Hi, we need our own weld-on port for DN 100 vacuum work: a standard ISO-K 100 clamp flange with a short pipe end behind it. Customers build stainless chambers and pump lines, and they weld one on wherever they need an opening. Reckon on 1,500 a year in lots of about a hundred, at €40 or less each to make. We're a small sheet-metal and machining shop. We have no pipe of that size on the racks and I won't open a stock line for it, and our lathe has no tool for grooving an end face.

The flange has to fit everyone's clamps, so those sizes are fixed: 130 mm outside, 12 mm thick, centring recess 102 +0.2/0 and 4.5 mm deep. The claw groove in the back runs from 115 to 125 mm, 2 mm deep. The rim groove has a 1.5 mm radius, centred 5 mm behind the face, for the 3 mm split ring of a bolt collar. The sealing face is Ra 0.8 µm or finer. The other end meets 108 x 3 mm pipe. Keep the full nominal 100 mm bore clear all the way through.

It works down to 1e-7 mbar, gets vented to 1 bar overpressure, and is baked at 120 °C. Gases are dry, with no plasma or wet halogens. Helium leakage must stay below 1e-8 mbar l/s, and it mustn't bleed trapped gas for hours during pump-down. Some customers set the pipe end through a 10 mm chamber wall, and fitters still need 70 mm clear behind the flange for clamps and a wrench. Keep it under 1.25 kg, because it's held up in one hand while it's tacked.

---

**What the brief fixes and what it leaves open**

The ISO-K 100 sizes and the 108 x 3 pipe end are given. I can choose the length, the way flange and pipe end are made and joined, and the material. Three cases matter:

- Under vacuum, the atmosphere presses on the tube from outside with 1 bar.
- Venting puts 1 bar inside. An ISO-K joint bears 1.5 bar, so I size for that.
- At 1e-7 mbar, any crevice that opens to the bore feeds gas into the chamber.

**1. Two pieces: a ring and a tube**

The obvious alternative is one turned piece. Even at the shortest useful length, 92 mm, it needs a 94 mm slice of 140 x 98 hollow bar. That is 5.9 kg of stainless for a part of about 1.1 kg, and the rest is paid for and then cut to chips.

A 14 mm slice for the ring weighs 0.87 kg and the strip for the tube 0.75 kg, 1.6 kg together. The cost aim decides for two pieces. Forging the ring would save more metal, but dies don't pay at 1,500 a year.

**2. Stainless 304 for both**

The port is welded to stainless chambers, and its own two pieces are welded together, so like metals are wanted. With dry gases, 304 is enough, and the dearer 316L would buy nothing here. The metal stays bare: paint or plating would give off gas.

**3. Weld on the vacuum side only**

The tube sits in a socket in the ring's back. Where the weld goes decides what happens to the gap round the tube.

- *Outside only:* the gap opens to the vacuum. With 0.15 mm of play a side over 5.5 mm of depth, it holds about 0.28 cm³ of air, which seeps out past the tube's end during pump-down.
- *Inside and outside:* the gap is sealed off. Helium sprayed outside can't reach the inner weld, so a leak there would go unseen.
- *Inside only:* the vacuum sees a closed wall, and the gap stays open to the air. Helium reaches the weld from behind.

I take the third. The weld runs unbroken round the bore. A glued or rubber-sealed joint would add a second material to the vacuum and to the 120 °C bake.

At 1.5 bar the end force on the 102 mm bore is 0.15 x 8,171 = 1.2 kN. If only 1 mm of depth fuses, the weld has π x 102 x 1 = 320 mm², so the mean pull is about 4 MPa. The middle of the tube's wall lies 1 mm outside the middle of that strip, and the offset adds about 6 x 4 = 24 MPa of bending.

**4. A thin land that becomes the weld metal**

Between the recess and the socket I leave a square rib 2 mm wide, with a 101 mm bore. It does three jobs: it gives the recess a flat shoulder, it stops the tube 6.5 mm behind the face, and it melts onto the tube's end in place of filler.

The tube's bore is 102 mm, so the land stands 0.5 mm proud. The tube can sit 0.15 mm off centre in its socket. A land bored flush at 102 mm would then lie behind the tube's edge on one side, with nothing standing proud to melt onto it. At 101 mm there is still 0.5 mm a side before weld ripples reach the 100 mm limit.

**5. Keeping the standard sizes through the weld**

Weld shrinkage pulls the recess in, by an estimated 0.1 mm at most. I bore it to 102.15 mm, so it should end between 102.05 and 102.15, inside 102 +0.2/0 if the turning holds ±0.05 mm.

The socket is 108.3 mm, which leaves 3.35 mm of metal between it and the claw groove, below the broken edges. The rim groove's edges are blended at 0.5 mm. With the blend it ends about 7 mm behind the face, and the claw groove's floor lies at 10 mm, so neither cuts into the other. The other edges on the front and back faces are broken by 0.3 mm, which leaves the sealing face flat from 102.75 to 129.4 mm.

The ring also carries the load from the claws to the weld. At 1.5 bar the pressure inside the O-ring, about 113 mm across, pulls with 0.15 x 10,029 = 1.5 kN. The claws hold at about 120 mm diameter and the weld pulls at 103 mm, so the lever is 8.5 mm and the ring is twisted with 1,500 x 8.5 / 2π = 2,030 N·mm. Even the 3.35 mm of metal beside the claw groove, 12 mm high, would bear that alone at 2,030 / (3.35 x 12² / 6) = 25 MPa.

**6. Length: 100 mm**

The shortest length that works is 12 mm of flange, 70 mm of clamp room and 10 mm of chamber wall: 92 mm. Each further 10 mm adds about 80 g, so the mass limit is reached near 116 mm. At 100 mm there is some room to spare at both ends. The tube is then 100 − 6.5 = 93.5 mm long.

**7. The tube wall**

The pipe it meets sets 3 mm. The planished seam leaves a line 0.1 mm deep in the bore, so I check 2.9 mm.

- Hoop stress at 1.5 bar: 0.15 x 51 / 2.9 = 2.6 MPa.
- Elastic buckling of an endless tube, E/(4(1−ν²)) x (t/r)³ with E at 193 GPa and r at 52.5 mm: about 90 bar, against 1 bar.

**Making the pieces**

*Ring, turned and milled:*

- The blank is a sawn slice of hollow bar with at least 1 mm of stock on every face.
- First chucking, from the back: back face, socket, land and the rear half of the rim.
- Second chucking, in soft jaws: recess, front half of the rim, rim groove and sealing face. The two halves of the rim meet in the groove, so no step shows.
- The face gets circular tool marks only. A feed of 0.08 mm with a 0.8 mm nose gives 0.08² / (32 x 0.8) = 0.25 µm Ra in theory.
- The lathe can't groove an end face, so the claw groove is milled last. It is 5 mm wide, and a 5 mm end mill cuts it in one trip round. The ring rests on a ledge outside the O-ring's track.

*Tube, rolled from sheet:*

- With no pipe in stock, a 3 mm strip is laser cut to 329.9 mm (π x 105) by 95.5 mm, rolled, TIG welded along the seam and planished.
- Both ends are faced and trued to 108 and 102 mm. The rest keeps its mill surface.
- It is pickled before it meets the ring, because pickle would attack the turned sealing face.

**Bought parts**

None are fitted. The customer buys the centring ring, O-ring and clamps.

**Assembly**

1. Pickle and rinse the tube; degrease the ring.
2. Lay the ring face down on a copper chill, and push the tube into the socket from behind until it stands on the floor.
3. Tack at four places and check squareness.
4. TIG weld all round in the bore under argon, without filler.
5. Brush off the heat tint electrolytically, passivate in citric acid, and check the face for flatness.
6. Dry the gap behind the weld, then test the weld and the seam with helium; clean, cap and bag.

**Check against the brief**

| Target | Verdict |
|---|---|
| Flange 130 x 12 mm, claw and rim grooves | Met as drawn; claw groove 115 to 125 mm and 2 mm deep, rim groove of 1.5 mm radius 5 mm behind the face |
| Recess 102 +0.2/0, 4.5 mm deep | 4.5 mm deep as turned; depth and diameter to be tested after welding |
| Face Ra 0.8 µm or finer | To be tested; 0.25 µm in theory |
| Pipe end 108 x 3 mm | Met; 108 mm outside, 102 mm inside |
| Clear bore 100 mm | 101 mm as turned; to be tested with a plug gauge after welding |
| 1 bar overpressure | Met for the gas load; 2.6 MPa in the tube and under 30 MPa in the weld and the ring from the gas alone at 1.5 bar, by hand calculation, against a proof strength of about 150 MPa at 120 °C. The clamps' preload must still be added, from their maker's tightening torque |
| Bake at 120 °C | Met by the all-metal port; the customer's seal must suit, and FKM takes 150 °C |
| 1e-7 mbar, leak below 1e-8 mbar l/s | To be tested |
| No long gas bleed | To be tested; no crevice opens to the vacuum |
| 70 mm clear behind the flange | Met; 78 mm with the end through a 10 mm wall |
| Under 1.25 kg | Met; about 1.12 kg |
| €40 | Not costed; served by making two pieces and by choosing 304. Material, machining, welding and testing must be priced for lots of 100 before release |

**Trade-offs I accept**

- The rolled tube adds a lengthwise seam that also has to be leak-tight.
- The gap behind the weld is open to the air, so it can hold rinse water and must be dried well before the helium test, or the water may hide a leak.
- With no outside weld, side loads bend the joint at its inner edge. The brief gives no side load and I claim none, so this stays open: the buyer has to say what will hang on the port, and the weld must then be worked out for it. Heavy pumps need their own support.
- Milling the claw groove takes an extra set-up.

design.py (build123d, millimetres) builds the pieces and their assembly, and ends with product, the parts list, where each made piece names the folder of its shop programs. Its other words: bodies: what moves as one, the first standing still; joins: how the copies of a body hold; order: each copy with the way it comes from, and how far; part_of: the larger machine; yearly: how many are made in a year; spec: the ratings, loads, sizes and flows of such a product.

FILE: design.py
"""ISO-K 100 clamp flange with weld stub: a turned ring, TIG welded inside to a length of tube."""

from math import atan2, degrees

from build123d import *


MATERIAL = "stainless steel 304"
RATED_BAR = 1.5  # overpressure that an ISO-K joint bears
LENGTH = 100  # sealing face to the tube's free end
EDGE_BREAK = 0.3

# Tube: DN 100, rolled from sheet and seam welded; its free end is welded to the user's chamber or line
TUBE_D = 108
TUBE_WALL = 3
SEAM_WIDTH = 0.5  # the line that the planished lengthwise weld leaves in the bore
SEAM_DEPTH = 0.1
SEAM_AT = 98  # degrees round the axis from the bottom
TUBE_LEAD_IN = 0.5  # chamfer that clears the socket's corner

# Flange: ISO-K 100 to ISO 1609
FLANGE_D = 130
FLANGE_T = 12
RECESS_ALLOWANCE = 0.15  # the weld shrinks the recess by up to 0.1
RECESS_D = 102 + RECESS_ALLOWANCE  # 102 +0.2/0 once welded: takes the lip of an ISO 100 centring ring
RECESS_DEPTH = 4.5
RIM_GROOVE_R = 1.5  # takes the 3 mm split ring of an ISO-F bolt collar
RIM_GROOVE_AT = 5  # behind the sealing face
RIM_GROOVE_BLEND = 0.5
CLAW_OUTER_D = 125  # groove in the back for ISO-K claw clamps
CLAW_INNER_D = 115
CLAW_DEPTH = 2
LAND_WIDTH = 2  # square land between recess and socket: stops the tube, and melts onto its end in place of filler
LAND_D = 101  # drawn as turned, without the ripples of the weld
SOCKET_PLAY = 0.3  # leaves the crevice behind the weld open to the air

SOCKET_D = TUBE_D + SOCKET_PLAY
SOCKET_FLOOR = RECESS_DEPTH + LAND_WIDTH  # behind the sealing face
SOCKET_DEPTH = FLANGE_T - SOCKET_FLOOR
TUBE_LENGTH = LENGTH - SOCKET_FLOOR
TUBE_BORE = TUBE_D - 2 * TUBE_WALL


def make_flange():
    """Sealing face on z = 0, the back toward -z."""
    with BuildPart() as flange:
        with BuildSketch():
            Circle(FLANGE_D / 2)
            Circle(LAND_D / 2, mode=Mode.SUBTRACT)
        extrude(amount=-FLANGE_T)

        # Centring recess
        with BuildSketch():
            Circle(RECESS_D / 2)
        extrude(amount=-RECESS_DEPTH, mode=Mode.SUBTRACT)

        # Tube socket
        with BuildSketch(Plane.XY.offset(-FLANGE_T)):
            Circle(SOCKET_D / 2)
        extrude(amount=SOCKET_DEPTH, mode=Mode.SUBTRACT)

        # Claw groove
        with BuildSketch(Plane.XY.offset(-FLANGE_T)):
            Circle(CLAW_OUTER_D / 2)
            Circle(CLAW_INNER_D / 2, mode=Mode.SUBTRACT)
        extrude(amount=CLAW_DEPTH, mode=Mode.SUBTRACT)

        # Broken edges on the sealing face and the back
        back, *_, front = flange.edges().group_by(Axis.Z)
        chamfer(back + front, EDGE_BREAK)

        # Rim groove, blended into the rim
        with Locations((0, 0, -RIM_GROOVE_AT)):
            Torus(FLANGE_D / 2, RIM_GROOVE_R, mode=Mode.SUBTRACT)
        fillet(flange.edges(Select.NEW).group_by(SortBy.RADIUS)[-1], RIM_GROOVE_BLEND)
    return flange.part


def make_tube():
    """Flange end on z = 0, the free end toward -z, the seam toward +x."""
    with BuildPart() as tube:
        with BuildSketch():
            Circle(TUBE_D / 2)
            Circle(TUBE_BORE / 2, mode=Mode.SUBTRACT)
        extrude(amount=-TUBE_LENGTH)
        chamfer(tube.edges().group_by(Axis.Z)[0], EDGE_BREAK)
        # The bore's edge stays square at the flange end, so that the weld has no gap to bridge
        chamfer(tube.edges().group_by(Axis.Z)[-1].sort_by(SortBy.RADIUS)[-1], TUBE_LEAD_IN)

        # Lengthwise seam
        with BuildSketch():
            with Locations((TUBE_BORE / 2, 0)):
                Rectangle(2 * SEAM_DEPTH, SEAM_WIDTH)
        extrude(amount=-TUBE_LENGTH, mode=Mode.SUBTRACT)
    return tube.part


TILT = degrees(atan2((FLANGE_D - TUBE_D) / 2, LENGTH - FLANGE_T))
SEAL_FACE = Rot(0, -TILT, 0) * Pos(FLANGE_T - EDGE_BREAK, 0, FLANGE_D / 2) * Rot(0, 90, 0)
FREE_END = SEAL_FACE * Pos(0, 0, -LENGTH)
OUTWARD = Plane(SEAL_FACE).z_dir

if __name__ == "__main__":
    assembly = Compound(children=[
        SEAL_FACE * make_flange(),  # Flange-1
        SEAL_FACE * Pos(0, 0, -SOCKET_FLOOR) * Rot(0, 0, SEAM_AT) * make_tube(),  # Tube-1
    ])

product = {
    "name": "ISO-K 100 weld clamp flange",
    "yearly": 1500,
    "part_of": "vacuum chamber or pump line",
    "pieces": {
        "Flange": {"folder": "flange", "material": MATERIAL, "finish": "bright stainless steel"},
        "Tube": {"folder": "tube", "material": MATERIAL, "finish": "matt stainless steel"},
    },
    "bodies": {"half nipple": ["Flange-1", "Tube-1"]},
    "joins": [["Tube-1", "Flange-1", "weld"]],  # TIG without filler, all round on the vacuum side only
    "order": [{"put": ["Flange-1"]}, {"put": ["Tube-1"], "from": list(-OUTWARD), "travel": FLANGE_T}],
    "spec": {
        "mates": [["Flange-1", "ISO-K100 flange", list(SEAL_FACE.position), list(OUTWARD)],
                  ["Tube-1", f"weld end {TUBE_D} x {TUBE_WALL}", list(FREE_END.position), list(-OUTWARD)]],
        "vacuum": ["Flange-1", "Tube-1"],
        "wetted": ["Flange-1", "Tube-1"],
        "mbar": 1e-8,  # pressures and temperatures are those of a joint with an FKM centring ring, sold apart
        "bar": RATED_BAR,
        "bake_c": 150,
        "range_c": [-20, 150],
        "grams": 1120,
        "loads": [{"in": "Tube-1", "bar": RATED_BAR}],
        "flows": [{"of": "air", "bar": RATED_BAR, "bore": 100,
                   "in": list(FREE_END.position + OUTWARD), "out": list(SEAL_FACE.position - OUTWARD)}],
    },
}
